**Background**

Panel builders feed small motors through a disconnect switch and a separate fuse block, wired together by hand. They want one unit: a three-pole fused motor disconnect switch, turned by a knob, for mounting inside a control cabinet. Some customers fuse elsewhere and will buy the switching part alone.

**Goals**

- Switch 600 V AC, 50/60 Hz, and motors to 20 hp at 480 V. Carry 30 A with fuses, 40 A without.
- Withstand a 10 kA fault behind the fuses.
- Make and break at a speed that doesn't depend on the hand.
- Isolate the motor when off, to IEC 60947-3.
- Never show "off" while a contact is welded, at up to 2 N m on the knob. Normal turning takes at most 1.5 N m.
- Keep the fuses covered while the switch is on.
- Finger-safe, IP20, wired or not. The cabinet keeps water out.

**Constraints**

- 20,000 a year. Works cost at most 12 euros without fuses.
- At most 140 mm high, 65 mm wide and 85 mm deep from the panel; at most 350 g with fuses.
- Fits a 35 x 7.5 mm rail to EN 60715.
- Takes three 10 x 38 mm fuses to IEC 60269-2, changed with a puller.
- Takes copper wires from 14 to 8 AWG, tightened to 1.8 N m.
- Takes a 6 mm square shaft from a door handle, which is padlocked separately.
- Takes our auxiliary switch on either flank: a window 18 x 4.5 mm, centred 20.6 mm in front of the rail's lips, between two grooves 5.2 mm wide at 26 mm centres. It needs 3.5 mm of stroke.
- We make low-voltage switchgear. Assembly is by hand at one bench, and tools must pay back within three years.

**Design reasoning**

Heights z are measured from the panel, y upwards and x across from the knob's axis.

## What 600 V and a slow hand demand

**1. Load cases.** Three cases size the unit: 40 A through the switch, 30 A through the fused pair, and 2 N m on the knob with a welded pole. I keep copper near 3.5 A/mm². A slow hand must not be able to hold the contacts almost touching, in either direction.

**2. Fuses below the switch, in a holder that plugs on.** Side by side, the switch (50.5 mm) and holder (49.5 mm) need 100 mm of width; the limit is 65. One long housing would fit, but the switch couldn't then be sold alone. The holder therefore has three copper prongs that enter the switch's load terminals, and holes for two M4 panel screws of its own. The pair is 127 mm high.

**3. Poles side by side, moved by one carrier.** Contact decks stacked along the axis, as in a cam switch, would need 9.5 mm of foot, 3 x 15.8 mm of decks and 39.4 mm of mechanism and knob: 96 mm against 85. Side by side at 15.8 mm pitch, the unit is 74.2 mm deep.

**4. Two breaks a pole.** A sprung bridge closes on two fixed contacts. It splits the arc and needs no flexible lead. Each gap opens 3.3 mm, and 0.9 mm of overtravel loads the tips, so the stroke is 4.2 mm. A single break with the same total gap would need 7.5 mm.

## Taking the speed away from the hand

**5. Closing.** The spindle drives a rotor through a torsion spring of 1.5 mm wire, wound 55 degrees at assembly. Two sprung sliders hold the rotor back while the spindle winds the spring 26 degrees further. At 82 degrees of the knob's 90, arms on the spindle force the rotor over the sliders' ridges, with the contacts still about 3 mm apart. The springs then throw the rotor and cam home. I estimate 1.4 times the torque needed, still to be tested.

**6. Opening.** The rotor has 26 degrees of free play in the cam, so the cam turns only 64 degrees. Once the cam passes its crest, the contact and return springs throw it through that play to a gap of about 3 mm. A cam fixed to the knob would do neither throw.

**7. Contact force.** Each contact spring (0.7 mm wire, 5.5 active coils) has a rate of about 3.45 N/mm. Squeezed 3.2 + 0.9 mm it gives 14 N, or 7 N a tip.

**8. A welded pole holds the knob.** The cam's ribs run between noses and two hardened 2 mm pins on the carrier. If a bridge is stuck, the ribs pull on the pins and the knob stops at about 45 degrees.

## Keeping the fuses shut away

**9. The knob is the lock.** When on, its nose reaches over a wall of the fuse cover by 3.8 mm; with a welded pole it still overlaps by more than 1 mm. When off, the nose points sideways and two snap arms hold the cover. This needs no extra piece, which serves the cost.

## Copper, arcs and wires

**10. Current path.** The fixed contacts are 6 x 1.9 mm copper: 40 / 11.4 = 3.5 A/mm². The straps are 6 x 1.52 mm: 30 / 9.1 = 3.3 A/mm². Only the 6 mm tips are silver-nickel; whole contacts of it would cost far more. One strap shape serves both ends of the fuse, six in all.

**11. Arcs.** Each break has a notched steel plate that draws in and cools the arc. The gas leaves past the terminals, away from the hand.

**12. Terminals.** The M4 screw stands on the copper strip and draws a steel cage up, squeezing the wire beneath. Captive screws drive their cages open: 5.6 mm at the line end and 6 mm at the output. An 8 AWG wire is under 4 mm thick. The same cage serves all nine places.

**13. Housing.** A metal shell would need an earth and insulation from 600 V. Flame-retardant PA6-GF30 insulates and is stiff enough for the rail hooks. The carrier is PBT-GF30, which takes up little water and keeps its sliding fits. The fuse cover is polycarbonate, because its arms and skirts must bend.

## Making 20,000 a year

- **Housings, covers and mechanism pieces:** injection moulded. Walls are about 2 mm, with draft. The covers, cam and rotor pull straight, to keep the tools cheap; the fuse cover and cam have windows over their hidden features for this. The housings need slides for their wire entries.
- **Carrier:** moulded over its two steel pins.
- **Contacts, bridges and straps:** stamped from copper strip, then silvered or tinned. Inside bend radii are at least 0.8 of the thickness.
- **Cages:** stamped, folded, tapped through two layers, case-hardened and zinc plated.
- **Fuse clips:** stamped from phosphor bronze and tinned.
- **Arc plates:** blanked from steel and zinc plated.
- **Tips:** pressed and sintered, with a flat back for welding.
- **Springs:** coiled.
- **Bought:** screws, dowel pins and fuses.

## Building it from the front

The bench work is by hand, so the body is filled from the front, and the front cover from behind before it goes on.

1. Weld tips to the fixed contacts and bridges. Slip cages and screws over the contacts; push the six sets into the body.
2. Press in the arc plates and put in the return springs.
3. Load the bridges and contact springs into the carrier, twist the cam in under its pins, and insert the set.
4. Fit the spindle, sliders, detent springs, rotor and snap spring into the front cover. Grease, close and fix with two screws.
5. Fit the knob, its screw, the rail latch and its spring.
6. Weld the clips to the straps and put them into the holder with cages and screws; weld in the caps that keep the output screws captive.
7. Push the prongs into the load terminals and tighten.
8. Insert the fuses and snap on the cover.
9. Test torque, voltage drop, insulation and interlock.

## Check against the brief

- **600 V, 20 hp, 10 kA:** to be tested.
- **30 A and 40 A:** about 3.5 A/mm² or less, but 4 beside the screw holes of the straps; temperature rise to be tested.
- **Speed independent of the hand:** both throws are built in; to be tested, also without grease.
- **Isolation:** to be tested first. Each pole has two 3.3 mm gaps in series. The way round by an arc plate is hardly longer, 3.5 mm of air at each break, so there is little to spare. If it fails, the stroke must grow and the plates must stand further off.
- **Welded contact at 2 N m:** to be tested. Ribs and dogs have little reserve beyond it; whichever yields must be made thicker.
- **Turning torque, 1.5 N m:** to be tested; estimated at 0.8 greased and 1.3 dry.
- **Fuses covered when on:** missed in part. A shut cover is locked, but nothing stops someone turning the knob on with the cover open. A padlocked door handle can't hold the knob once the door is open, so a fuse change needs the supply locked off upstream. A sprung stop must hold the knob at off until the shut cover pushes it back; it adds a piece and a spring, and must leave a switch sold alone free to turn.
- **IP20:** met by the sizes. All wire entries are 6.6 x 6 mm and have collars, with live metal 5 mm behind the collar's face. The test finger's tip, rounded to 4 mm radius, goes in by 4 - √(4² - 3.3²) = 1.7 mm, which leaves over 3 mm. Plain mouths of 8.2 x 8.9 mm at the holder's output would admit the whole tip, with live metal only 2.5 mm behind the face. The collars there clear the open cover by 2 mm.
- **Size:** met, 127 x 56 x 74.2 mm against 140 x 65 x 85.
- **Mass:** met, about 300 g against 350.
- **Rail:** missed in part; it fits only where no raised screw head lies under the switch. Studs that house the return springs reach 6.2 mm behind the rail's lips, 0.3 mm short of a 1 mm thick rail's floor, and foul ordinary screw heads. Studs, springs and the carrier's cups must become shorter, unless buyers, still to be asked, can keep screws clear of the switch.
- **Fuses, 10 x 38:** room met; the stops are 39.3 mm apart at the fuse's axis, and the longest fuse is 38.6 mm. The partitions are cut away over 12 mm for a puller, whose grip is still to be tried.
- **Wires:** room met, with under 4 mm of wire in cages that open 5.6 mm or more; 1.8 N m to be tested.
- **Door shaft:** met, in a socket 13 mm deep and 6.1 mm wide at its narrowest, once the knob screw is backed off; its tip stands in the socket.
- **Auxiliary switch:** missed in part. Window, grooves and 4.2 mm of stroke are there, but the carrier's flag behind the window is flat and gives the auxiliary switch nothing to grip. The flag needs a notch matched to that switch, with play for the spare stroke, and must still close the window throughout; its size has to come from that switch's drawing.
- **20,000 a year:** not shown. Moulding and stamping suit it, but one bench at about 1,700 hours a year has 1,700 x 60 / 20,000 = 5.1 minutes for a unit of some 90 pieces. The assembly time must be worked out, and the welding moved off the bench if it runs over.
- **Cost and tool payback:** not costed. Shared straps and cages, small silver tips and straight-pull tools serve them. Pieces, labour and tools must be added up against 12 euros and three years before any tool is ordered.

I haven't yet drawn the knob's stop, the new flag or shorter studs, so the model below lacks all three. Without the stop I won't release the fused unit; without the flag, and either shorter studs or the buyers' consent, neither that nor the switch alone.

design.py (build123d, millimetres) builds the pieces and their assembly, and ends with product, the parts list, where each made piece names the folder of its shop programs. Its other words: bodies: what moves as one, the first standing still; joins: how the copies of a body hold; joints: a tree, each at 0 in the pose drawn; after: joints that move first; holds_by: the pair that keeps a setting, or hand, or load; stops: copies that meet at the end of a range; couples: gears, screws, belts and cables; followers: pushed along until they touch; springs: their two ends; order: each copy with the way it comes from, and how far; show: about six seconds of the product at work; stands: false if it is held, hung or bolted down; mounted: what a wall, door or bench holds; window: a spring in windows of both bodies; pushed: stays until it is moved on; limbs: a latch, tab or flap that bends as part of its piece; yearly: how many are made in a year; spec: the ratings, loads, sizes and flows of such a product; turn: leaves its place by turning; tools: tool points with their payload. Part 1 of 2:

FILE: design.py
"""Three-pole rotary motor disconnect switch with a plug-on holder for 10 x 38 fuses, switched off."""
from math import asin, cos, degrees, radians, sin, tan

from build123d import *


# Pieces are drawn with X across the poles, Y up and Z out of the panel; the knob turns about Z.
PITCH, WALL, DRAFT = 15.8, 2, 0.6
POLES, PARTITIONS, STUDS = (-PITCH, 0, PITCH), (-PITCH / 2, PITCH / 2), (-PITCH, PITCH)
BAY = PITCH - WALL
BOTH, CUT = (1, -1), Mode.SUBTRACT

# Switch body and front cover
WIDTH, END_Y, FIN_Y, FIN_Z, RIM_Z = 50.5, 30, 33, 30, 42.5
FACE_Z = RIM_Z + WALL
BACK_Z = 0.6  # the back clears the panel, so that the foot can tilt on and off the rail
RAIL_Z, RAIL_Y, RAIL_SLOT, HEEL_Y = 7.5, 17.75, 1.3, 19  # DIN foot for the EN 60715 35 x 7.5 rail
HOOK_Y, HOOK_Z, HOOK_W = 15.7, 5.3, 4  # a hook at each flank; the latch grips the other lip in the middle
FLOOR_Z, LIP_Z = RAIL_Z + WALL, RAIL_Z - RAIL_SLOT
STUD_D, STUD_Z = 13.4, 1.3
WINDOW_L, WINDOW_H, WINDOW_Z = 18, 4.5, 28.1
GROOVE_Y, GROOVE_W, GROOVE_Z, GROOVE_DEPTH = 13, 5.2, 21.5, 2
BOSS_L, BOSS_W, BOSS_Z, BOSS_WALL = 39, 24, 59, 1.8
ROOF_Z = BOSS_Z - WALL
CHAMBER_Y, POCKET_Y, POCKET_Z, NOTCH_W = 18.3, (19.6, 28.4), 11.3, 6.7  # arc chambers and terminal pockets
CASE_SCREWS, CASE_SCREW_Z = ((-PITCH / 2, 15.4), (PITCH / 2, -15.4)), FACE_Z - 0.8  # 11 mm of creepage from the terminal screws

# Terminals
TERMINAL_Y, STRIP_Z, STRIP_W = 24, 21, 6
MOUTH_Y, MOUTH_Z = -94, (14.1, 20.1)  # the holder's output entries, with collars like the switch's
ENTRY_W, ENTRY_Z, COLLAR_Y = 6.6, (15.6, 21.6), 32.8  # the switch's wire entries keep a finger 3 mm from live metal
CAGE_T, CAGE_R, CAGE_W, CAGE_H, CAGE_L, CAGE_LAP = 1.21, 0.61, 7.2, 7.5, 7.5, 0.04
SCREW_D, SCREW_L, SCREW_PITCH = 4, 12, 0.7
PLUG_Z, DRIVER_D = 37.8, 6.3

# Contacts: two breaks a pole
CONTACT_T, CONTACT_R, RISER_Y, WING_W, WING_L = 1.9, 1.6, 17, 10, 4.4
TIP_D, TIP_H, TIP_Y, GAP, WIPE, CREST = 6, 1, 8.5, 3.3, 0.9, 0.1
STROKE = GAP + WIPE
BRIDGE_L, BRIDGE_W, WAIST_W, WAIST_L, PIP_D, PIP_H = 23.2, 8.6, 6.6, 6.4, 3.2, 0.9
BRIDGE_Z = FLOOR_Z + CONTACT_T + 2 * TIP_H + GAP
CARRIER_T, CARRIER_FOOT_Z, BAR_Z, FLAG_L = 6, BRIDGE_Z - 1.8, (26.1, 30.1), 19
SEAT_Z = BAR_Z[1] - WALL
CUP_D, CUP_Z, HOOD_L, HOOD_Z, HORN_W = 8, (8.1, BRIDGE_Z - 0.5), 23.6, 19.5, 12

# Arc control: a steel plate at each break; the gas leaves past the terminals, away from the hand
PLATE_T, PLATE_W, PLATE_H, PLATE_Y, PLATE_Z, PLATE_NOTCH = 0.91, 10.6, 9, 13.8, 13.3, (4, 3)
VENT_W, VENT_Z, LOUVRE_W, LOUVRE_Z = 11, STRIP_Z + WALL, 9, (POCKET_Z, POCKET_Z + 1.5)

# On closing, the spindle winds the snap spring by WIND, and at RELEASE its arms force the rotor over the sliders' ridges with
# the contacts still 3 apart; snap and detent springs then throw rotor and cam home. On opening, the spindle drives the rotor
# directly; past the cam's crest, contact and return springs throw the cam through FREE_PLAY to the full gap.
# Mechanism, greased
TURN, RELEASE, WIND, FREE_PLAY = 90, 82, 26, 26
CAM_TURN = TURN - FREE_PLAY
CAM_R, CAM_Z, HUB_R, HUB_BORE, RIB_R, RIB_T, LAND_Z = 14.5, (40.6, 42.3), 9.7, 16, 12.3, 2, 34.8
PIN_D, PIN_L, PIN_X, PIN_Z = 2, 12, HUB_R + 0.4, 39.3
PIN_SPOTS = [Location((s * PIN_X, 0, PIN_Z), (0, s * 90, 0)) for s in BOTH]
RAMP = ((-6, 0), (34, 0), (47, 2.9), (60, STROKE + CREST), (70, STROKE - 0.15))  # degrees, lift: land, closing, wiping, a fall that locks it on
CAM_WINDOW, CAM_PEG, CAM_NOTCH_R = (-8, 72), (84, 96), 12.2  # pegs of the front cover stop the cam at both ends
LOBE, LOBE_BACK, LOBE_Z = ((4.7, -2), (6, 29), (8.2, 61)), 112, 54.9  # radius, degrees: the rotor's rising flank
DOG, DOG_R, STOP_LUG, STOP_R, GATE_X = (36, 76), 6, (-4, 36), 8.6, 11
JOURNAL_D, FLANGE_Z, STEM_D, STEM_Z, SLEEVE_D, SLEEVE_Z = 11, (LOBE_Z + 0.1, ROOF_Z - 0.05), 7.2, 32, 10.8, 34.1
DRIVE, DRIVE_Z, SHAFT = 8.6, 70.8, 6.1  # the socket takes a 6 mm square door-handle shaft
SLIDER_X, SLIDER_W, SLIDER_L, SLIDER_SEAT, SLIDER_Z, RIDGE_W, RIDGE_SLOPE = 4.75, 11.8, 7.8, 2.5, (RIM_Z + 0.1, LOBE_Z - 0.1), 6.6, 21
DETENT_Z, DETENT_SEAT_X, DETENT_LIFT = sum(SLIDER_Z) / 2, 17, 3

# Knob
KNOB_W, KNOB_NOSE, KNOB_Z, FLANGE_D = 13.8, 17.2, (60.2, 74.2), 24
KNOB_FLAT_X, KNOB_FLAT_W = 16.3, 6.6
KNOB_SCREW_D, KNOB_SCREW_L, KNOB_SCREW_X, KNOB_SCREW_Z, COUNTERBORE_D = 2.5, 8, 10.5, 67.5, 6.2  # the screw pins the spindle, and reaches a door shaft

# Rail latch
LATCH_W, LATCH_Z, LATCH_TIP_Y, LATCH_TAB_Y, LATCH_PULL = 10, (2.7, 7.35), -15.8, -41.8, 3
LATCH_WING_W, LATCH_WING_Y, LATCH_WING_Z, LATCH_WINDOW_Y, LATCH_SPRING_Z = 14, -21, 4.5, (-28.3, -20.3), 7.4
LATCH_FLOOR_Y, LATCH_FLOOR_Z = -24.5, 5.2  # the spring goes in squeezed, beside this floor

# Fuse holder
HOLDER_W, HOLDER_Y, HOLDER_Z = 49.5, (-91.5, -33.2), (6, 44.3)
TOWER_W, SHOULDER_Y, EAR_Z, SLOT_W = 45.2, -85.5, 33, 2.4
MOUNT_Y, MOUNT_D, MOUNT_HOLE = -53.6, 8, 4.5  # two M4 panel screws, ISO 1207 or ISO 4762, with ISO 7092 washers
FUSE_L, FUSE_D, CAP_L, FUSE_Y, FUSE_STOP = 38, 10.3, 9.5, -54.6, 19.7  # IEC 60269-2 size 10 x 38
DECK_Z, DECK_L, CLIP_Y, OUTPUT_Y, SCOOP_L, SCOOP_Z = 26, 18.2, 14, -85.2, 6, 35
STRAP_T, STRAP_R, STRAP_RISER, STRAP_L, PAD_W, PAD_L, CLIP_HOLE = 1.52, 1.3, 20.5, 34.3, 8, 8, 3.1
STRAP_Z = STRIP_Z - STRAP_T
TOWER_POCKET_W, TOWER_POCKET_Y = CAGE_W + 2 * CAGE_T + 0.9, (OUTPUT_Y - 4.3, OUTPUT_Y + 4.3)
SHEAR, SHEAR_H = 0.25, 1.5  # oversize and height of the band that melts as a terminal cap is welded in
CLIP_T, CLIP_R, CLIP_W, CLIP_H, CLIP_WRAP, CLIP_FLARE, CLIP_GRIP = 0.61, 1.25, 8, 10, 15, 25, 0.3
CLIP_Z = DECK_Z + STRAP_T
FUSE_Z = CLIP_Z + CLIP_T + CLIP_H
REST_Y, REST_Z = (8.2, 9.7), FUSE_Z - FUSE_D / 2 - 0.1  # rests keep a fuse from being pushed through its clips

# Fuse cover
COVER_W, COVER_Y, COVER_Z, SKIRT_Y, SKIRT_Z = 56, (-92.5, -12.3), (47.4, 49.5), -30.7, 34.4
GUARD_Z, CHEEK_Y, CHEEK_X, RAMP_X, RAMP_DEPTH = 59.8, -28, 24, (-1.5, 19.8), 3
HINGE_Y, HINGE_Z, HINGE_D, HINGE_FLATS, COVER_SWING = -87.2, 36.2, 4, 2.8, 130
HINGE_X, HINGE_SNAP = 22.2, 0.5  # the skirts spring apart to let the pins' ends into their holes
ARM_Y, ARM_T, ARM_W, BARB_Z, BARB, BARB_RISE = -32.15, (1.5, 1.1, 0.6), 6, 36.2, 0.95, 0.8  # snap arms

# Springs: wire, outside diameter, active coils, free length, fitted length
CONTACT_SPRING = (0.7, 5.5, 5.5, 12.7, SEAT_Z - BRIDGE_Z - CONTACT_T)
RETURN_SPRING = (0.5, 5.4, 9, 16.6, CARRIER_FOOT_Z - STUD_Z - WALL)
DETENT_SPRING = (1.2, 9.5, 2.5, 11.9, DETENT_SEAT_X - SLIDER_X - SLIDER_SEAT)
LATCH_SPRING = (0.4, 4, 6, 11, LATCH_WINDOW_Y[1] - LATCH_WINDOW_Y[0])

# Snap spring: a tang across the spindle's stem, coils, and a hook in the rotor's sleeve
SNAP_WIRE, SNAP_R, SNAP_COILS, SNAP_PITCH, SNAP_BEND_R, SNAP_PRELOAD = 1.5, 6.5, 4, 1.7, 2.25, 55  # the coils lean on the sleeve, clear of the cam's bore
SNAP_Z = (STEM_Z + 0.95, STEM_Z + 0.95 + SNAP_COILS * SNAP_PITCH)
SNAP_START = degrees(asin(SNAP_BEND_R / (SNAP_R - SNAP_BEND_R)))
SNAP_TANG = SNAP_BEND_R / tan(radians(SNAP_START))


def polar(radius, angle, z=0):
    return radius * cos(radians(angle)), radius * sin(radians(angle)), z


def drafted(sketch, z, mode=Mode.ADD, taper=DRAFT):
    """Extrudes an outline from z[0] to z[1]; it narrows on the way."""
    with BuildPart() as prism:
        extrude(sketch, abs(z[1] - z[0]), dir=(0, 0, 1), taper=taper)
    add(Pos(0, 0, z[0]) * (prism.part if z[1] > z[0] else prism.part.mirror(Plane.XY)), mode=mode)


def pad(width, y, z, xs=(0,), ends=(1,), mode=Mode.ADD, taper=DRAFT, r=0):
    """Drafted pads or pockets from y[0] to y[1], one at each of xs, at one end or both; r rounds their corners."""
    with BuildSketch() as outline:
        with Locations([(x, end * sum(y) / 2) for x in xs for end in ends]):
            Rectangle(width, abs(y[1] - y[0]))
        if r:
            fillet(outline.vertices(), r)
    drafted(outline.sketch, z, mode, taper)


def post(d, spots, z, mode=Mode.ADD):
    """Drafted round posts or holes."""
    with BuildSketch() as outline:
        with Locations(list(spots)):
            Circle(d / 2)
    drafted(outline.sketch, z, mode)


def across(points, width, xs=(0,), mode=Mode.ADD):
    """A (y, z) outline extruded across the poles, centred on each of xs."""
    with BuildSketch(*[Plane.YZ.offset(x - width / 2) for x in xs]) as outline:
        with BuildLine():
            Polyline(points, close=True)
        make_face()
    extrude(outline.sketch, width, dir=(1, 0, 0), mode=mode)


def lengthwise(width, z, y, mode=Mode.ADD, taper=DRAFT):
    """Pads or openings in an end face, one a pole, from y[0] to y[1]."""
    with BuildSketch(Plane((0, y[0], sum(z) / 2), (1, 0, 0), (0, y[1] - y[0], 0))) as outline:
        with Locations([(x, 0) for x in POLES]):
            Rectangle(width, z[1] - z[0])
    extrude(outline.sketch, abs(y[1] - y[0]), taper=taper, mode=mode)


def sector(radius, angles, inner=0):
    """Two opposite sectors of a disc or ring."""
    with BuildSketch() as outline:
        for half in (0, 180):
            with BuildLine():
                arc = CenterArc((0, 0), radius, angles[0] + half, angles[1] - angles[0])
                Polyline(arc @ 1, (0, 0), arc @ 0)
            make_face()
        if inner:
            Circle(inner, mode=CUT)
    return outline.sketch


def folded(plane, points, radii, thickness, width):
    """Strip bent along a middle line, with these inside radii."""
    with BuildSketch(plane) as section:
        with BuildLine():
            FilletPolyline(points, radius=[r + thickness / 2 for r in radii])
        trace(line_width=thickness)
    extrude(section.sketch, width / 2, both=True)


def make_switch_body():
    with BuildPart() as body:
        with BuildSketch(Plane.YZ) as side:
            with BuildLine():
                Polyline((-END_Y, RIM_Z), (END_Y, RIM_Z), (END_Y, FIN_Z + 3), (FIN_Y, FIN_Z), (FIN_Y, BACK_Z + 1.5), (23, BACK_Z),
                         (HOOK_Y + 0.1, BACK_Z), (HOOK_Y, HOOK_Z), (HOOK_Y + 0.6, LIP_Z), (RAIL_Y, LIP_Z), (RAIL_Y, RAIL_Z), (-HEEL_Y, RAIL_Z),
                         (-HEEL_Y - 0.1, BACK_Z), (-26, BACK_Z), (-FIN_Y, BACK_Z + 1.6), (-FIN_Y, FIN_Z), (-END_Y, FIN_Z + 3), close=True)
            make_face()
            fillet([v for v in side.vertices() if v.Y < 3 or FIN_Z - 1 < v.Y < RIM_Z - 1], 1)
        extrude(amount=WIDTH / 2, both=True)
        pad(WIDTH - 2 * HOOK_W, (HOOK_Y - 1, RAIL_Y + 0.15), (0, RAIL_Z), mode=CUT)
        pad(BAY, (END_Y, FIN_Y + 1), (0, RIM_Z), POLES, BOTH, CUT, taper=0)  # leaves barriers between the wires
        # Arc chambers and terminal pockets
        pad(BAY, (-CHAMBER_Y, CHAMBER_Y), (RIM_Z, FLOOR_Z), POLES, mode=CUT, r=0.8)
        pad(BAY, POCKET_Y, (RIM_Z, POCKET_Z), POLES, BOTH, CUT, r=1)
        pad(NOTCH_W, (CHAMBER_Y - 1, POCKET_Y[0] + 1), (RIM_Z, STRIP_Z), POLES, BOTH, CUT)
        saddles = body.edges().filter_by(Axis.X).filter_by_position(Axis.Z, STRIP_Z - 0.01, STRIP_Z + 0.01)  # they take the screwdriver's push
        fillet(saddles.filter_by_position(Axis.Y, -CHAMBER_Y, CHAMBER_Y), CONTACT_R)
        pad(VENT_W, (CHAMBER_Y - 1, POCKET_Y[0] + 1), (RIM_Z, VENT_Z), POLES, BOTH, CUT)
        pad(3.4, (PLATE_Y - 1.6, RISER_Y - 1.05), (FLOOR_Z, STRIP_Z - 1), [x + s * 5.2 for x in POLES for s in BOTH], BOTH)  # hold the contacts' wings and the arc plates
        post(5.3, CASE_SCREWS, (FLOOR_Z, RIM_Z))
        post(1.95, CASE_SCREWS, (RIM_Z, RIM_Z - 10), CUT)
        pad(PLATE_W - 0.08, (PLATE_Y - PLATE_T / 2, PLATE_Y + PLATE_T / 2), (PLATE_Z + PLATE_H, PLATE_Z), POLES, BOTH, CUT, taper=0)
        # Collars round the wire entries, and a louvre behind each
        for end in BOTH:
            lengthwise(ENTRY_W + 3.2, (ENTRY_Z[0] - 1.7, ENTRY_Z[1] + 1.7), (end * END_Y, end * COLLAR_Y))
            lengthwise(ENTRY_W, ENTRY_Z, (end * COLLAR_Y, end * (POCKET_Y[1] - 0.5)), CUT)
            lengthwise(LOUVRE_W, LOUVRE_Z, (end * END_Y, end * (POCKET_Y[1] - 0.5)), CUT, taper=0)
        # Guides for carrier and cam
        sides = [s * (WIDTH / 2 - 2.6) for s in BOTH]
        pad(3.6, (FLAG_L / 2 + 0.5, RISER_Y - 1.2), (FLOOR_Z, GROOVE_Z + WALL), sides, BOTH)
        pad(3.8, (FLAG_L / 2 + 0.1, FLAG_L / 2 + 1.9), (FLOOR_Z, LAND_Z + 2), sides, BOTH)
        pad(2 * PITCH, (-CARRIER_T / 2 - 0.45, CARRIER_T / 2 + 0.45), (RIM_Z, BAR_Z[0] - STROKE - 0.7), mode=CUT)
        post(2 * RIB_R + 1, [(0, 0)], (RIM_Z, BAR_Z[1]), CUT)
        post(2 * CAM_R + 0.4, [(0, 0)], (RIM_Z, CAM_Z[0] - 0.15), CUT)
        # Rear studs reach into the rail's trough; the outer two hold the return springs and guide the carrier's cups
        post(STUD_D, [(x, 0) for x in POLES], (RAIL_Z, STUD_Z))
        fillet(body.edges().filter_by(GeomType.CIRCLE).filter_by_position(Axis.Z, STUD_Z - 0.01, STUD_Z + 0.01).filter_by_position(Axis.Y, -7, 7), 0.6)
        post(CUP_D + 0.5, [(x, 0) for x in POLES], (FLOOR_Z, STUD_Z + WALL), CUT)
        post(PIP_D, [(x, 0) for x in STUDS], (STUD_Z + WALL, STUD_Z + WALL + 3))
        # Cored back and latch guide
        pad(BAY, (POCKET_Y[0] + 0.3, POCKET_Y[1] - 0.4), (0, POCKET_Z - WALL), POLES, mode=CUT, r=1)
        pad(BAY, (-POCKET_Y[1] + 0.4, -HEEL_Y - WALL), (0, POCKET_Z - WALL), STUDS, mode=CUT, r=1)
        across([(-RAIL_Y, RAIL_Z), (-RAIL_Y, RAIL_Z - 0.8), (-HEEL_Y - 0.4, 4.2), (-HEEL_Y - 0.4, RAIL_Z)], BAY, STUDS)  # ramps lead the rail's lower edge to its seat
        pad(LATCH_W + 0.5, (-FIN_Y - 1, -RAIL_Y), (0, RAIL_Z), mode=CUT)
        pad(LATCH_WING_W + 0.4, (-FIN_Y - 1, LATCH_WING_Y), (LATCH_WING_Z - 0.15, RAIL_Z), mode=CUT, taper=0)
        pad(LATCH_SPRING[1] + 0.3, LATCH_WINDOW_Y, (RAIL_Z, LATCH_SPRING_Z + LATCH_SPRING[1] / 2 + 0.1), mode=CUT, taper=0)
        # Window and grooves for an auxiliary switch on either side
        for s in BOTH:
            flank = Plane((s * WIDTH / 2, 0, 0), (0, -s, 0), (-s, 0, 0))
            with BuildSketch(flank):
                with Locations((0, WINDOW_Z)):
                    Rectangle(WINDOW_L, WINDOW_H)
            extrude(amount=3, mode=CUT)
            with BuildSketch(flank):
                with Locations((-GROOVE_Y, GROOVE_Z), (GROOVE_Y, GROOVE_Z)):
                    Rectangle(GROOVE_W, GROOVE_Z - RAIL_Z + 1, align=(Align.CENTER, Align.MAX))
            extrude(amount=GROOVE_DEPTH, taper=18, mode=CUT)
    return body.part


def make_front_cover():
    terminals = [(x, end * TERMINAL_Y) for x in POLES for end in BOTH]
    with BuildPart() as cover:
        pad(WIDTH, (-END_Y, END_Y), (RIM_Z, FACE_Z))
        fillet(cover.edges().group_by(Axis.Z)[-1], 0.7)
        with BuildSketch() as boss:
            SlotOverall(BOSS_L, BOSS_W)
        drafted(boss.sketch, (FACE_Z, BOSS_Z))
        fillet(cover.edges().group_by(Axis.Z)[-1], 2.8)
        with BuildSketch() as room:
            SlotOverall(BOSS_L - 2 * BOSS_WALL, BOSS_W - 2 * BOSS_WALL)
            Rectangle(BOSS_L, DETENT_SPRING[1] + 0.6)
            Rectangle(2 * DETENT_SEAT_X + 0.2, BOSS_W, mode=Mode.INTERSECT)  # flat seats for the detent springs
        drafted(room.sketch, (RIM_Z, ROOF_Z), CUT)
        # Slider channels, and the stop pegs of spindle and cam
        pad(9.8, (SLIDER_W / 2 + 0.1, SLIDER_W / 2 + 1.7), (ROOF_Z, RIM_Z), (-11.4, 11.4), BOTH)
        pad(8.2, (2.2, 3.7), (ROOF_Z, SLIDER_Z[1] + 0.2), (-13.3, 13.3), BOTH)
        drafted(sector(STOP_R + 2, (STOP_LUG[1], STOP_LUG[0] + TURN), DOG_R + 0.7), (ROOF_Z, FLANGE_Z[0] + 0.1), taper=0)
        post(JOURNAL_D + 0.3, [(0, 0)], (BOSS_Z, ROOF_Z), CUT)
        drafted(sector(CAM_R, CAM_PEG, CAM_NOTCH_R + 0.3), (RIM_Z, CAM_Z[0] + 0.2))
        # Plugs keep the terminal screws captive; blades trap the fixed contacts
        pad(8.6, (POCKET_Y[0] + 0.15, POCKET_Y[1] - 0.15), (RIM_Z, PLUG_Z), POLES, BOTH)
        pad(NOTCH_W - 0.3, (CHAMBER_Y - 0.1, POCKET_Y[0] + 0.3), (RIM_Z, STRIP_Z + CONTACT_T), POLES, BOTH)
        post(DRIVER_D, terminals, (FACE_Z, PLUG_Z), CUT)
        with Locations([(*spot, FACE_Z) for spot in CASE_SCREWS]):
            CounterBoreHole(1.2, 2.3, FACE_Z - CASE_SCREW_Z, WALL)
    return cover.part


def make_knob():
    with BuildPart() as knob:
        with BuildSketch() as grip:
            with Locations((-KNOB_W / 2, 0)):
                Rectangle(KNOB_NOSE + KNOB_W / 2, KNOB_W, align=(Align.MIN, Align.CENTER))
            fillet(grip.vertices().group_by(Axis.X)[0], 4.5)
            fillet(grip.vertices().group_by(Axis.X)[-1], 6.7)
        drafted(grip.sketch, KNOB_Z, taper=2)
        fillet(knob.edges().group_by(Axis.Z)[-1], 2)
        post(FLANGE_D, [(0, 0)], (KNOB_Z[0], KNOB_Z[0] + WALL))
        fillet([e for e in knob.edges().filter_by(GeomType.CIRCLE) if e.radius > FLANGE_D / 2 - 0.5 and e.center().Z > KNOB_Z[0] + 1], 0.6)
        post(KNOB_W, [(0, 0)], (KNOB_Z[0], BOSS_Z + 0.2))
        # Sockets and cored nose
        with BuildSketch() as socket:
            RectangleRounded(DRIVE + 0.15, DRIVE + 0.15, 1.6)
        drafted(socket.sketch, (BOSS_Z + 0.2, DRIVE_Z + 0.2), CUT)
        pad(SHAFT + 0.1, (-SHAFT / 2 - 0.05, SHAFT / 2 + 0.05), (KNOB_Z[1], DRIVE_Z), mode=CUT)
        pad(3.2, (2.5, 4.7), (BOSS_Z, KNOB_Z[1] - WALL), (7.9,), BOTH, CUT)
        pad(5.5, (-3, 3), (KNOB_Z[0], KNOB_Z[0] + 2.2), (11.6,), mode=CUT)
        with Locations(Plane.YZ.offset(KNOB_NOSE) * Pos(0, KNOB_SCREW_Z)):
            CounterBoreHole(1.05, COUNTERBORE_D / 2, KNOB_NOSE - KNOB_SCREW_X, KNOB_NOSE - 1)
        pad(2, (-KNOB_FLAT_W / 2, KNOB_FLAT_W / 2), (KNOB_Z[0], KNOB_SCREW_Z), (KNOB_FLAT_X + 1,), mode=CUT, taper=0)
        pad(8.5, (-0.8, 0.8), (KNOB_Z[1], KNOB_Z[1] - 1.2), (9.5,), mode=CUT, r=0.7)  # pointer line
    return knob.part


def make_spindle():
    with BuildPart() as spindle:
        with BuildSketch() as flange:  # arms for the rotor's dogs, lugs for the stops at off and at on
            add(sector(DOG_R + 0.4, (DOG[1] + WIND, DOG[0] + 180)))
            add(sector(STOP_R, STOP_LUG))
            Circle(STEM_D / 2)
        with BuildSketch() as drive:
            RectangleRounded(DRIVE, DRIVE, 1.6)
        drafted(flange.sketch, FLANGE_Z, taper=0)
        post(STEM_D, [(0, 0)], (FLANGE_Z[0], STEM_Z))  # its tip takes the cam's thrust, with little friction
        post(JOURNAL_D, [(0, 0)], (FLANGE_Z[1], BOSS_Z + 0.2))
        drafted(drive.sketch, (BOSS_Z + 0.2, DRIVE_Z))
        pad(SHAFT + 0.2, (-SHAFT / 2 - 0.1, SHAFT / 2 + 0.1), (DRIVE_Z, BOSS_Z + WALL), mode=CUT)
        post(3.2, [(0, 0)], (BOSS_Z + WALL, FACE_Z + WALL), CUT)
        post(2.8, [(0, 0)], (STEM_Z, FACE_Z), CUT)
        with BuildSketch(Plane.YZ):  # round-bottomed slot for the snap spring's tang
            with Locations((0, STEM_Z)):
                SlotCenterToCenter(2 * (SNAP_Z[0] - STEM_Z), SNAP_WIRE + 0.06, rotation=90)
        extrude(amount=STEM_D, both=True, mode=CUT)
        with Locations(Plane.YZ.offset(DRIVE) * Pos(0, KNOB_SCREW_Z)):
            Hole(KNOB_SCREW_D / 2 + 0.05, DRIVE - 1)
    return spindle.part


def rotor_bore():
    with BuildPart() as bore:
        post(STEM_D + 0.25, [(0, 0)], (ROOF_Z, SLEEVE_Z))
    return bore.part


def make_snap_rotor():
    plate_z, dog_z = CAM_Z[0] + 0.1, ROOF_Z - 0.3
    with BuildPart() as rotor:
        with BuildSketch() as plate:  # its wings have free play in the cam's windows
            add(sector(RIB_R - 0.1, (CAM_WINDOW[0] + FREE_PLAY + 0.3, CAM_WINDOW[1] - 0.3)))
            Circle(HUB_BORE / 2 - 0.15)
            Rectangle(2 * GATE_X, 2 * RIB_R, mode=Mode.INTERSECT)
        with BuildSketch() as lobes:
            Circle(LOBE[0][0])
            for half in (0, 180):
                with BuildLine():
                    flank = ThreePointArc([polar(r, a + half) for r, a in LOBE])
                    Polyline(flank @ 1, polar(LOBE[0][0], LOBE_BACK + half), (0, 0), flank @ 0)
                make_face()
            fillet(lobes.vertices().sort_by_distance((0, 0, 0))[-2:], 1.2)
        with BuildSketch() as slot:  # for the snap spring's hook
            with Locations(Location(polar(SNAP_R - SNAP_BEND_R, SNAP_START), SNAP_START)):
                Circle(SNAP_BEND_R + SNAP_WIRE / 2 + 0.1)
                Circle(SNAP_BEND_R - SNAP_WIRE / 2 - 0.1, mode=CUT)
                Rectangle(SLEEVE_D, SLEEVE_D, align=(Align.CENTER, Align.MAX), mode=CUT)
        drafted(plate.sketch, (plate_z, CAM_Z[1]), taper=0)
        drafted(lobes.sketch, (CAM_Z[1], LOBE_Z), taper=0.5)
        drafted(sector(DOG_R, DOG), (LOBE_Z, dog_z), taper=0)
        post(SLEEVE_D, [(0, 0)], (plate_z, SLEEVE_Z))
        add(rotor_bore(), mode=CUT)
        drafted(slot.sketch, (SLEEVE_Z, plate_z), CUT)
    return rotor.part


def make_snap_spring():
    with BuildPart() as spring:
        with BuildLine() as bottom:
            tang = Line((-SNAP_TANG, 0), (SNAP_TANG, 0))
            JernArc(tang @ 1, (1, 0), SNAP_BEND_R, 90 + SNAP_START)
        with BuildLine() as top:
            CenterArc(polar(SNAP_R - SNAP_BEND_R, SNAP_START), SNAP_BEND_R, SNAP_START, 90 + SNAP_START)
        with BuildSketch(Plane.XY.offset(SNAP_Z[0] - SNAP_WIRE / 2 - 0.01)):
            Circle(SNAP_R + SNAP_WIRE / 2 + 0.01)
            Circle(SNAP_R - SNAP_WIRE / 2 - 0.01, mode=CUT)
        extrude(amount=SNAP_Z[1] - SNAP_Z[0] + SNAP_WIRE + 0.02)
        for end, z in zip((bottom, top), SNAP_Z):
            path = Pos(0, 0, z) * end.wire()
            with BuildSketch(path ^ 0):
                Circle(SNAP_WIRE / 2)
            sweep(path=path)
    return spring.part


def cam_ribs(radii, z, ramp=RAMP):
    """Two opposite ribs of this radial section, which follow the ramp."""
    with BuildPart() as ribs:
        for half in (0, 180):
            for (a0, lift0), (a1, lift1) in zip(ramp, ramp[1:]):
                with BuildSketch(Plane.XZ.rotated((0, 0, a0 + half))):
                    with Locations((radii[0], z[0] - lift0)):
                        Rectangle(radii[1] - radii[0], z[1] - z[0], align=Align.MIN)
                if lift0 == lift1:
                    revolve(axis=Axis.Z, revolution_arc=a1 - a0)
                else:
                    helix = Edge.make_helix((lift1 - lift0) * 360 / (a1 - a0), lift1 - lift0, radii[0], lefthand=True)
                    sweep(path=Pos(0, 0, z[0] - lift0) * Rot(0, 0, a0 + half) * Rot(180, 0, 0) * helix, is_frenet=True)
    return ribs.part


def make_lift_cam():
    with BuildPart() as cam:
        with BuildSketch() as disc:
            Circle(CAM_R)
            add(sector(RIB_R + 0.4, CAM_WINDOW), mode=CUT)
            add(sector(CAM_R + 1, (CAM_PEG[0], CAM_PEG[1] + CAM_TURN), CAM_NOTCH_R), mode=CUT)
        drafted(disc.sketch, CAM_Z, taper=0)
        post(2 * HUB_R, [(0, 0)], (CAM_Z[0], BAR_Z[1] + 0.3))
        add(cam_ribs((HUB_R - 1, RIB_R), (LAND_Z, LAND_Z + RIB_T)))
        post(HUB_BORE, [(0, 0)], (CAM_Z[1], STEM_Z), CUT)  # holds the snap spring
    return cam.part


def make_detent_slider():
    height, shoulder = SLIDER_Z[1] - SLIDER_Z[0], RIDGE_W / 2 * tan(radians(RIDGE_SLOPE))
    with BuildPart() as slider:
        with BuildSketch(mode=Mode.PRIVATE) as block:
            RectangleRounded(height, SLIDER_W, 0.8)
        drafted(block.sketch, (SLIDER_L, 0))
        with BuildSketch(Plane.YZ) as ridge:
            with BuildLine():
                Polyline((0, 0), (RIDGE_W / 2, shoulder), (SLIDER_W, shoulder), (SLIDER_W, SLIDER_L), (0, SLIDER_L))
                mirror(about=Plane.YZ)
            make_face()
            fillet(ridge.vertices().sort_by(Axis.Y)[0], 1)
        extrude(amount=height, both=True, mode=Mode.INTERSECT)
        with BuildSketch(Plane.XZ):  # the rotor, going in, wedges it back by this ramp
            Polygon((height / 2 - 3, 0), (height / 2, 0), (height / 2, 1.9), align=None)
        extrude(amount=SLIDER_W, both=True, mode=CUT)
        post(DETENT_SPRING[1] + 0.4, [(0, 0)], (SLIDER_L, SLIDER_SEAT), CUT)
    return slider.part


def make_contact_carrier():
    nose_r, flag_x, horn_x = 1.2, WIDTH / 2 - 3.75, CAM_R + 2.2
    with BuildPart() as carrier:
        with BuildSketch(Plane.XZ):
            with Locations((0, BAR_Z[0])):
                Rectangle(2 * flag_x, BAR_Z[1] - BAR_Z[0], align=(Align.CENTER, Align.MIN))
            with Locations([(x, CARRIER_FOOT_Z) for x in POLES]):
                Rectangle(BRIDGE_W + 3.2, BAR_Z[1] - CARRIER_FOOT_Z, align=(Align.CENTER, Align.MIN))
            with Locations([(x, BRIDGE_Z) for x in POLES]):  # the bridge goes in at the wide part and drops into the narrow one
                Rectangle(WAIST_W + 0.3, SEAT_Z - BRIDGE_Z, align=(Align.CENTER, Align.MIN), mode=CUT)
            with Locations([(x, BRIDGE_Z + 3.2) for x in POLES]):
                Rectangle(BRIDGE_W + 0.3, SEAT_Z - BRIDGE_Z - 3.2, align=(Align.CENTER, Align.MIN), mode=CUT)
        extrude(amount=CARRIER_T / 2, both=True)
        with BuildSketch(Plane.XZ):  # flags close the side windows and drive an auxiliary switch
            with Locations([(s * flag_x, BAR_Z[1]) for s in BOTH]):
                Rectangle(1.5, WINDOW_H + STROKE + 1.2)
            with Locations([(s * (flag_x - 1), BAR_Z[1]) for s in BOTH]):
                Rectangle(2, 1.6, align=(Align.CENTER, Align.MAX))
        extrude(amount=FLAG_L / 2, both=True, taper=DRAFT)
        with BuildSketch(Plane.XZ):  # a hood over each pole; its cheeks shut the slots in the partitions
            with Locations((0, BAR_Z[1])):
                Rectangle(2 * flag_x - 2.2, 1.6, align=(Align.CENTER, Align.MAX))
            with Locations([(x, BAR_Z[1]) for x in PARTITIONS]):
                Rectangle(WALL + 3.6, BAR_Z[1] - HOOD_Z, align=(Align.CENTER, Align.MAX))
                Rectangle(WALL + 1, BAR_Z[1] - HOOD_Z, align=(Align.CENTER, Align.MAX), mode=CUT)
        extrude(amount=HOOD_L / 2, both=True, taper=DRAFT)
        with BuildSketch(Plane.XZ):  # horns hold the pins by which the cam can tear welded contacts open
            with Locations([(s * horn_x, PIN_Z) for s in BOTH]):
                Rectangle(3.6, PIN_Z - BAR_Z[1] + 1, align=(Align.CENTER, Align.MAX))
        extrude(amount=HORN_W / 2, both=True, taper=DRAFT)
        with BuildSketch(Plane.XZ):
            with Locations([(s * (horn_x + 1.5), PIN_Z) for s in BOTH]):
                Rectangle(6.6, 4.6)
        extrude(amount=CARRIER_T / 2, both=True)
        for s in BOTH:  # noses, on which the cam pushes
            with BuildSketch(Plane.YZ.offset(s * horn_x)):
                with Locations((0, (SEAT_Z + 0.2 + LAND_Z) / 2)):
                    SlotOverall(LAND_Z - SEAT_Z - 0.2, 2 * nose_r, rotation=90)
            extrude(amount=-s * (horn_x - PIN_X))
        add([spot * make_opening_pin() for spot in PIN_SPOTS], mode=CUT)  # moulded in
        post(PIP_D, [(x, 0) for x in POLES], (SEAT_Z, SEAT_Z - 1.2))
        # Cups run in the studs: they guide the carrier and screen the return springs from the contacts
        with Locations([(x, 0, sum(CUP_Z) / 2) for x in STUDS]):
            Cylinder(CUP_D / 2, CUP_Z[1] - CUP_Z[0])
        chamfer(carrier.edges().group_by(Axis.Z)[0], 0.4)
        post(RETURN_SPRING[1] + 0.5, [(x, 0) for x in STUDS], (CUP_Z[0], CARRIER_FOOT_Z), CUT)
    return carrier.part


def make_rail_latch():
    shoulder_y = HOLDER_Y[1] + LATCH_PULL
    with BuildPart() as latch:
        with BuildSketch() as plan:
            with Locations((0, LATCH_TAB_Y)):
                Rectangle(LATCH_W, LATCH_TIP_Y - LATCH_TAB_Y, align=(Align.CENTER, Align.MIN))
            fillet(plan.vertices().group_by(Axis.Y)[0], 1.5)
        drafted(plan.sketch, (LIP_Z, LATCH_Z[0]))
        pad(LATCH_W, (shoulder_y, -HEEL_Y), (LIP_Z, LATCH_Z[1]), taper=0)
        pad(LATCH_WING_W, (shoulder_y, LATCH_WING_Y), (LATCH_WING_Z, LATCH_Z[1]), taper=0)
        across([(LATCH_TIP_Y + 0.1, LIP_Z - 0.5), (LATCH_TIP_Y - 3, LATCH_Z[0]), (LATCH_TIP_Y + 0.1, LATCH_Z[0])], LATCH_W + 1, mode=CUT)  # the rail's lip pushes it back
        pad(LATCH_SPRING[1] + 0.3, LATCH_WINDOW_Y, (LATCH_Z[0], LATCH_Z[1]), mode=CUT, taper=0)
        pad(LATCH_SPRING[1] + 0.3, (LATCH_WINDOW_Y[0], LATCH_FLOOR_Y), (LATCH_Z[0], LATCH_FLOOR_Z), taper=0)  # keeps the spring in
        pad(5, (LATCH_TAB_Y + 2.2, LATCH_TAB_Y + 5.6), (LATCH_Z[0], LIP_Z), [s * LATCH_W / 2 for s in BOTH], mode=CUT)  # notches for a screwdriver from either side
    return latch.part


def make_holder_base():
    rear, front = HOLDER_Z
    span = lambda half: (FUSE_Y - half, FUSE_Y + half)
    screws = [(x, FUSE_Y + end * CLIP_Y) for x in POLES for end in BOTH]
    mounts = [(x, MOUNT_Y) for x in STUDS]
    foot_y, tower_y = FUSE_Y - DECK_L + 1.8, FUSE_Y - FUSE_STOP - 1.8
    with BuildPart() as base:
        with BuildSketch(Plane.XZ.offset(-HOLDER_Y[1])):
            with Locations((0, front)):
                Trapezoid(HOLDER_W, front, 90 - DRAFT, rotation=180, align=(Align.CENTER, Align.MIN))
        extrude(amount=HOLDER_Y[1] - HOLDER_Y[0])
        # The back stands clear of the panel, but for the feet
        pad(HOLDER_W + 2, (foot_y, HOLDER_Y[1] - 2.4), (0, rear), mode=CUT)
        pad(HOLDER_W + 2, (foot_y, HOLDER_Y[1] + 1), (0, 2.3), mode=CUT, taper=0)
        pad(LATCH_W + 0.6, (HOLDER_Y[1] - 3, HOLDER_Y[1] + 1), (0, LIP_Z + 0.2), mode=CUT)
        pad(2 * PITCH + TOWER_POCKET_W + 2.6, (HOLDER_Y[0] - 1, foot_y + 1), (0, rear), mode=CUT)
        with BuildSketch(mode=Mode.PRIVATE) as feet:
            with Locations([(x, HOLDER_Y[0]) for x in PARTITIONS]):
                Rectangle(PITCH - TOWER_POCKET_W - 0.1, foot_y - HOLDER_Y[0], align=(Align.CENTER, Align.MIN))
            fillet(feet.vertices().group_by(Axis.Y)[-1], 2.4)
        drafted(feet.sketch, (rear, 0))
        flanks = [s * (TOWER_W / 2 + 2) for s in BOTH]
        pad(7, (HOLDER_Y[0] - 1, SHOULDER_Y), (0, rear), flanks, mode=CUT)
        # Three terminal towers; the cover's flatted pins ride over their chamfers and snap into keyholes in the ears
        pad(SLOT_W, (HOLDER_Y[0] - 1, tower_y), (0, front), PARTITIONS, mode=CUT)
        pad(SLOT_W - 0.1, (tower_y - 1, foot_y - 1.5), (0, STRAP_Z - WALL), PARTITIONS, mode=CUT)
        pad(4.4, (HOLDER_Y[0] - 1, SHOULDER_Y), (rear, EAR_Z), flanks, mode=CUT)
        for xs, size, z in ((PARTITIONS, 2.7, front), ([s * (TOWER_W / 2 + 0.6) for s in BOTH], 2.8, EAR_Z)):
            with BuildSketch(mode=Mode.PRIVATE) as chamfers:
                with Locations([(x, HOLDER_Y[0]) for x in xs]):
                    Rectangle(size, size, rotation=45)
            drafted(chamfers.sketch, (0, z), CUT)
        for s in BOTH:
            with BuildSketch(Plane.YZ.offset(s * (HINGE_X - 0.1))):
                with Locations((HINGE_Y, HINGE_Z)):
                    Circle(HINGE_D / 2 + 0.1)
            with BuildSketch(Plane.YZ.offset(s * (HINGE_X + HINGE_SNAP))):
                with Locations((HINGE_Y, HINGE_Z)):
                    Rectangle(HINGE_FLATS + 0.2, HINGE_Z - EAR_Z + 1, align=(Align.CENTER, Align.MAX))
            extrude(amount=s * 3, mode=CUT)
        pad(2.7, (SHOULDER_Y - 1.9, SHOULDER_Y - 0.2), (rear, POCKET_Z - 0.6), [s * (TOWER_W / 2 - 0.4) for s in BOTH], mode=CUT)
        # Fuse bays and terminal pockets
        pad(BAY, span(FUSE_STOP), (front, DECK_Z), POLES, mode=CUT)
        pad(WALL, span(FUSE_STOP + 0.5), (front, COVER_Z[0]), PARTITIONS)  # barriers between the clips; the cover shuts on them
        pad(HOLDER_W + 2, span(SCOOP_L), (COVER_Z[0], SCOOP_Z), mode=CUT)  # room for a fuse puller
        for end in BOTH:
            pad(BAY - 0.5, (FUSE_Y + end * DECK_L, FUSE_Y + end * (FUSE_STOP - 0.2)), (DECK_Z, STRAP_Z), POLES, mode=CUT)
            pad(STRIP_W, [FUSE_Y + end * y for y in REST_Y], (DECK_Z, REST_Z), POLES)
        pad(NOTCH_W, (FUSE_Y + DECK_L + 0.5, HOLDER_Y[1] + 1), (front, STRAP_Z), POLES, mode=CUT)
        pad(NOTCH_W, (OUTPUT_Y, FUSE_Y - DECK_L - 0.5), (front, STRAP_Z), POLES, mode=CUT)
        pad(TOWER_POCKET_W, TOWER_POCKET_Y, (front, POCKET_Z), POLES, mode=CUT)
        pad(TOWER_POCKET_W, (OUTPUT_Y + 5.6, tower_y), (front, POCKET_Z), POLES, mode=CUT)
        # Cored back with screw bosses
        pad(BAY, span(DECK_L - 1.8), (rear, DECK_Z - WALL), POLES, mode=CUT, r=0.8)
        pad(BAY - 0.2, (FUSE_Y, HOLDER_Y[1] - 2.5), (rear, STRAP_Z - WALL), POLES, mode=CUT)
        pad(TOWER_POCKET_W - 0.1, (FUSE_Y - FUSE_STOP, FUSE_Y), (rear, STRAP_Z - WALL), POLES, mode=CUT)
        pad(TOWER_POCKET_W - 0.2, (HOLDER_Y[0] + 2.6, FUSE_Y), (rear, POCKET_Z - WALL), POLES, mode=CUT)
        post(6.2, screws, (DECK_Z - 1, DECK_Z - 10.5))
        post(2.5, screws, (DECK_Z, DECK_Z - 9), CUT)
        post(11, mounts, (DECK_Z - 1, rear))
        post(MOUNT_D, mounts, (rear, 0))
        fillet([e for e in base.edges().group_by(Axis.Z)[0].filter_by(GeomType.CIRCLE) if e.radius > 3], 0.5)
        post(8.7, mounts, (DECK_Z, rear + WALL), CUT)
        post(MOUNT_HOLE + 0.2, mounts, (rear + WALL, 0), CUT)
        # Wire entries, and beads for the cover's snap arms
        lengthwise(ENTRY_W + 3.2, (MOUTH_Z[0] - 1.7, MOUTH_Z[1] + 1.7), (HOLDER_Y[0], MOUTH_Y))
        lengthwise(ENTRY_W, MOUTH_Z, (MOUTH_Y, HOLDER_Y[0] + 2.8), CUT)
        y, z = HOLDER_Y[1], BARB_Z + BARB_RISE
        across([(y, BARB_Z), (y + BARB, z), (y + BARB, z + 0.4), (y, z + 2.4)], ARM_W, PARTITIONS)
        pad(WALL, (y, -FIN_Y), (FLOOR_Z, DECK_Z), PARTITIONS, taper=0)  # stops on the switch's barriers leave the arms room to bend
    return base.part


def make_terminal_cap():  # keeps an output screw captive, so that it drives its cage open
    z = (HOLDER_Z[1], PLUG_Z - CONTACT_T)
    with BuildPart() as cap:
        pad(TOWER_POCKET_W, TOWER_POCKET_Y, z)
        pad(TOWER_POCKET_W + SHEAR, (TOWER_POCKET_Y[0] - SHEAR / 2, TOWER_POCKET_Y[1] + SHEAR / 2), (z[0], z[0] - SHEAR_H))
        post(DRIVER_D, [(0, OUTPUT_Y)], z, CUT)
    return cap.part


def guard():
    """The knob's nose rides up its ramp and lies over it when the switch is on; its cheeks are the cover's grip."""
    foot_z, length = COVER_Z[1] - 1, COVER_Y[1] - CHEEK_Y
    with BuildPart() as wall:
        with BuildSketch(Plane.XY.offset(foot_z)):
            with Locations((0, CHEEK_Y + length / 2)):
                Rectangle(COVER_W - 0.4, length - 0.1)
        with BuildSketch(Plane.XY.offset(GUARD_Z)):
            with Locations((0, CHEEK_Y + length / 2)):
                Rectangle(2 * (CHEEK_X + WALL), length - 0.4)
        loft(ruled=True)
        fillet([e for e in wall.edges() if e.center().Y > COVER_Y[1] - 1 and abs(e.center().X) > CHEEK_X], 1.4)
        fillet(wall.edges().group_by(Axis.Z)[-1].sort_by(Axis.Y)[0], 2)
        pad(2 * CHEEK_X + 0.4, (CHEEK_Y - 3, COVER_Y[1] - WALL), (GUARD_Z, foot_z), mode=CUT, r=0.8)
        with BuildSketch(Plane.XZ):
            Polygon((RAMP_X[0], GUARD_Z), (RAMP_X[1], GUARD_Z - RAMP_DEPTH), (RAMP_X[1] + 0.2, GUARD_Z), align=None)
        extrude(amount=-CHEEK_Y, mode=CUT)
    return wall.part


def pin_windows():
    with BuildPart() as windows:
        pad(3.5, (HINGE_Y - HINGE_D / 2 - 0.2, HINGE_Y + HINGE_D / 2 + 0.2), (COVER_Z[1], HINGE_Z), [s * (HINGE_X + 1.5) for s in BOTH])
    return windows.part


def make_fuse_cover():
    half, (under, top) = COVER_W / 2, COVER_Z
    with BuildPart() as cover:
        with BuildSketch(mode=Mode.PRIVATE) as plate:
            with Locations((0, COVER_Y[0])):
                Rectangle(COVER_W, COVER_Y[1] - COVER_Y[0], align=(Align.CENTER, Align.MIN))
            fillet(plate.vertices().group_by(Axis.Y)[-1], 1.5)
        drafted(plate.sketch, COVER_Z)
        fillet(cover.edges().group_by(Axis.Z)[-1], 1)
        pad(WALL, (COVER_Y[0], SKIRT_Y), (under, SKIRT_Z), [s * (half - WALL / 2) for s in BOTH])
        chamfer([e for e in cover.edges().group_by(Axis.Z)[0] if abs(e.center().X) > half - 0.5], 1.1)
        add(guard())
        # Ribs stiffen the plate and keep the fuses in their clips
        pad(1.8, (COVER_Y[0], SKIRT_Y - 3), (under, under - 1), POLES)
        pad(1.7, (FUSE_Y - 17, FUSE_Y + 17), (under, FUSE_Z + FUSE_D / 2 + 0.4), POLES)
        post(5, [(s * 22.3, y) for s in BOTH for y in (-16, -76)], (under, under - 1.8))
        # Hinge pins and snap arms, each under a window for the mould
        pad(2, (HINGE_Y - 3.3, HINGE_Y + 3.3), (under, SKIRT_Z), [s * (half - WALL) for s in BOTH])
        add(pin_windows(), mode=CUT)
        for s in BOTH:
            with BuildSketch(Plane.YZ.offset(s * HINGE_X)):
                with Locations((HINGE_Y, HINGE_Z)):
                    Circle(HINGE_D / 2)
                    Rectangle(HINGE_D, HINGE_FLATS, mode=Mode.INTERSECT)
            extrude(amount=s * (half - WALL - HINGE_X))
        across([(ARM_Y + ARM_T[0], under), (ARM_Y + ARM_T[1], BARB_Z + BARB_RISE), (ARM_Y + ARM_T[2], BARB_Z - 2.2), (ARM_Y, BARB_Z - 2.2),
                (ARM_Y - BARB, BARB_Z - 0.4), (ARM_Y - BARB, BARB_Z), (ARM_Y, BARB_Z + BARB_RISE), (ARM_Y + 0.1, under)], ARM_W, PARTITIONS)
        across([(ARM_Y + 0.1, under), (ARM_Y + 0.15, top), (ARM_Y - 1.55, top), (ARM_Y - 1.5, under)], ARM_W + 0.4, PARTITIONS, CUT)
    return cover.part

# Middle lines of the bent strips
FIXED_LINE = [(TIP_Y - TIP_D / 2 - 0.2, FLOOR_Z + CONTACT_T / 2), (RISER_Y, FLOOR_Z + CONTACT_T / 2),
              (RISER_Y, STRIP_Z + CONTACT_T / 2), (TERMINAL_Y + CAGE_L / 2, STRIP_Z + CONTACT_T / 2)]
STRAP_LINE = [(CLIP_Y - PAD_L / 2, DECK_Z + STRAP_T / 2), (STRAP_RISER, DECK_Z + STRAP_T / 2), (STRAP_RISER, STRAP_Z + STRAP_T / 2), (STRAP_L, STRAP_Z + STRAP_T / 2)]
CAGE_X, CAGE_TOP = (CAGE_W + CAGE_T) / 2, CAGE_H + CAGE_T / 2
CAGE_LINE = [(CAGE_W / 2 - 0.5, CAGE_TOP), (-CAGE_X, CAGE_TOP), (-CAGE_X, -CAGE_T / 2), (CAGE_X, -CAGE_T / 2),
             (CAGE_X, CAGE_TOP + CAGE_T + CAGE_LAP), (-CAGE_X, CAGE_TOP + CAGE_T + CAGE_LAP)]


def clip_line():
    """Points and inside radii: foot, leg, a seat round the fuse's cap, and a flared lip on each side."""
    wrap, flare = radians(CLIP_WRAP), radians(CLIP_FLARE)
    x, z, run, lip = (FUSE_D + CLIP_T) / 2 / cos(wrap) - CLIP_GRIP, CLIP_T + CLIP_H, 2.8, 1.7
    leg = x - run * sin(wrap)
    side = [(leg, CLIP_T / 2), (leg, z - run * cos(wrap)), (x, z), (leg, z + run * cos(wrap)), (leg + lip * sin(flare), z + run * cos(wrap) + lip * cos(flare))]
    radii = [CLIP_R, CLIP_R, FUSE_D / 2, CLIP_R]
    return [(-u, v) for u, v in side[::-1]] + side, radii[::-1] + radii


def make_fixed_contact():
    with BuildPart() as strip:
        folded(Plane.YZ, FIXED_LINE, [CONTACT_R] * 2, CONTACT_T, STRIP_W)
        with Locations((0, RISER_Y, (FLOOR_Z + STRIP_Z + CONTACT_T) / 2)):
            Box(WING_W, CONTACT_T, WING_L)
    return strip.part


def bridge_outline():
    with BuildSketch() as outline:
        RectangleRounded(BRIDGE_W, BRIDGE_L, 2)
        with GridLocations(WAIST_W + 4, 0, 2, 1):
            RectangleRounded(4, WAIST_L, 0.3, mode=CUT)
    return outline.sketch


def make_contact_bridge():
    with BuildPart() as bridge:
        extrude(bridge_outline(), CONTACT_T)
        with Locations((0, 0, CONTACT_T)):  # half-sheared pip for the spring
            Cylinder(PIP_D / 2, 2 * PIP_H)
        Cylinder(PIP_D / 2, 2 * PIP_H, mode=CUT)
    return bridge.part


def make_contact_tip():  # domed
    with BuildPart() as tip:
        with BuildSketch(Plane.XZ):
            with BuildLine():
                dome = TangentArc((0, TIP_H), (TIP_D / 2, TIP_H - 0.25), tangent=(1, 0))
                Polyline(dome @ 1, (TIP_D / 2, 0), (0, 0), dome @ 0)
            make_face()
        revolve(axis=Axis.Z)
    return tip.part


# x, y and corner radius; the notch draws the arc in
PLATE_SIDE = [(PLATE_NOTCH[0] / 2, 0, 0.5), (PLATE_W / 2, 0, 0.5), (PLATE_W / 2, PLATE_H, 0.5)]
PLATE_OUTLINE = [(0, PLATE_NOTCH[1], 0.5), *PLATE_SIDE, *[(-x, y, r) for x, y, r in PLATE_SIDE[::-1]]]


def make_arc_plate():
    with BuildPart() as plate:
        with BuildSketch() as outline:
            Polygon([corner[:2] for corner in PLATE_OUTLINE], align=None)
            fillet(outline.vertices(), PLATE_SIDE[0][2])
        extrude(amount=PLATE_T)
    return plate.part


def make_terminal_cage():
    with BuildPart() as cage:
        folded(Plane.XZ, CAGE_LINE, [CAGE_R] * 4, CAGE_T, CAGE_L)
        with Locations((0, 0, CAGE_H + 3)):
            Hole(SCREW_D / 2, 4)
    return cage.part


def make_strap():
    with BuildPart() as strap:
        folded(Plane.YZ, STRAP_LINE, [STRAP_R] * 2, STRAP_T, STRIP_W)
        with Locations((0, CLIP_Y, DECK_Z + STRAP_T / 2)):
            Box(PAD_W, PAD_L, STRAP_T)
            Hole(CLIP_HOLE / 2, STRAP_T)
    return strap.part


def make_fuse_clip():
    with BuildPart() as clip:
        folded(Plane.XZ, *clip_line(), CLIP_T, CLIP_W)
        Hole(CLIP_HOLE / 2, 1)
    return clip.part


def make_spring(wire, outer, coils, free, fitted):
    with BuildPart() as spring:
        with BuildSketch():
            Circle(outer / 2)
            Circle(outer / 2 - wire, mode=CUT)
        extrude(amount=fitted)
    return spring.part


def make_screw(d, length, head_d, head_h, point=0, torx=False):
    with BuildPart() as screw:
        Cylinder(head_d / 2, head_h, align=(Align.CENTER, Align.CENTER, Align.MIN))
        fillet(screw.edges().group_by(Axis.Z)[-1], head_h / 2)
        Cylinder(d / 2, length, align=(Align.CENTER, Align.CENTER, Align.MAX))
        chamfer(screw.edges().group_by(Axis.Z)[0], point or d / 9, d * 0.38 if point else None)
        with BuildSketch(Plane.XY.offset(head_h)):
            if torx:
                Circle(d / 2)
                with PolarLocations(d * 0.55, 6):
                    Circle(d * 0.19, mode=CUT)
            else:
                Rectangle(d, d / 4)
                Rectangle(d / 4, d)
        extrude(amount=-0.6 * head_h, mode=CUT)
    return screw.part


def make_opening_pin():
    with BuildPart() as pin:
        Cylinder(PIN_D / 2, PIN_L, align=(Align.CENTER, Align.CENTER, Align.MIN))
        chamfer(pin.edges().filter_by(GeomType.CIRCLE), 0.2)
    return pin.part


def make_fuse_tube():
    with BuildPart() as tube:
        Cylinder(FUSE_D / 2 - 0.3, FUSE_L - 2 * CAP_L)
    return tube.part


def make_fuse_cap():
    with BuildPart() as cap:
        Cylinder(FUSE_D / 2, CAP_L, align=(Align.CENTER, Align.CENTER, Align.MIN))
        fillet(cap.edges().group_by(Axis.Z)[-1], 0.6)
    return cap.part


# The product hangs upright with its knob toward -x
FRAME = Location(Plane((0, 0, -MOUTH_Y), x_dir=(0, -1, 0), z_dir=(-1, 0, 0)))


def place(x=0, y=0, z=0, turn=(0, 0, 0)):
    return FRAME * Location((x, y, z), turn)


def at(x, y, z):
    return [-z, -x, y - MOUTH_Y]


def way(x, y, z):
    return [-z, -x, y]


# Line, load and output terminals: x, y, the cage's floor, the screw's tip
TERMINALS = [(x, y, floor, tip) for y, floor, tip in ((TERMINAL_Y, STRIP_Z, STRIP_Z + CONTACT_T), (-TERMINAL_Y, STRAP_Z, STRIP_Z + CONTACT_T), (OUTPUT_Y, STRAP_Z, STRIP_Z)) for x in POLES]
BREAKS = [(x, end) for end in BOTH for x in POLES]
UPPER, LOWER, OVER = (0, 0, 0), (0, 0, 180), (180, 0, 0)

if __name__ == "__main__":
    fixed, bridge, tip, cage, strap, clip, slider = make_fixed_contact(), make_contact_bridge(), make_contact_tip(), make_terminal_cage(), make_strap(), make_fuse_clip(), make_detent_slider()
    terminal_screw, case_screw, clip_screw = make_screw(SCREW_D, SCREW_L, 8, 3.1), make_screw(2.2, 9.5, 4.2, 1.8, 1.76), make_screw(2.9, 9.5, 5.5, 2.4, 2.3)
    contact_spring, return_spring, detent_spring = make_spring(*CONTACT_SPRING), make_spring(*RETURN_SPRING), make_spring(*DETENT_SPRING)
    tube, cap, pin, plate, terminal_cap = make_fuse_tube(), make_fuse_cap(), make_opening_pin(), make_arc_plate(), make_terminal_cap()
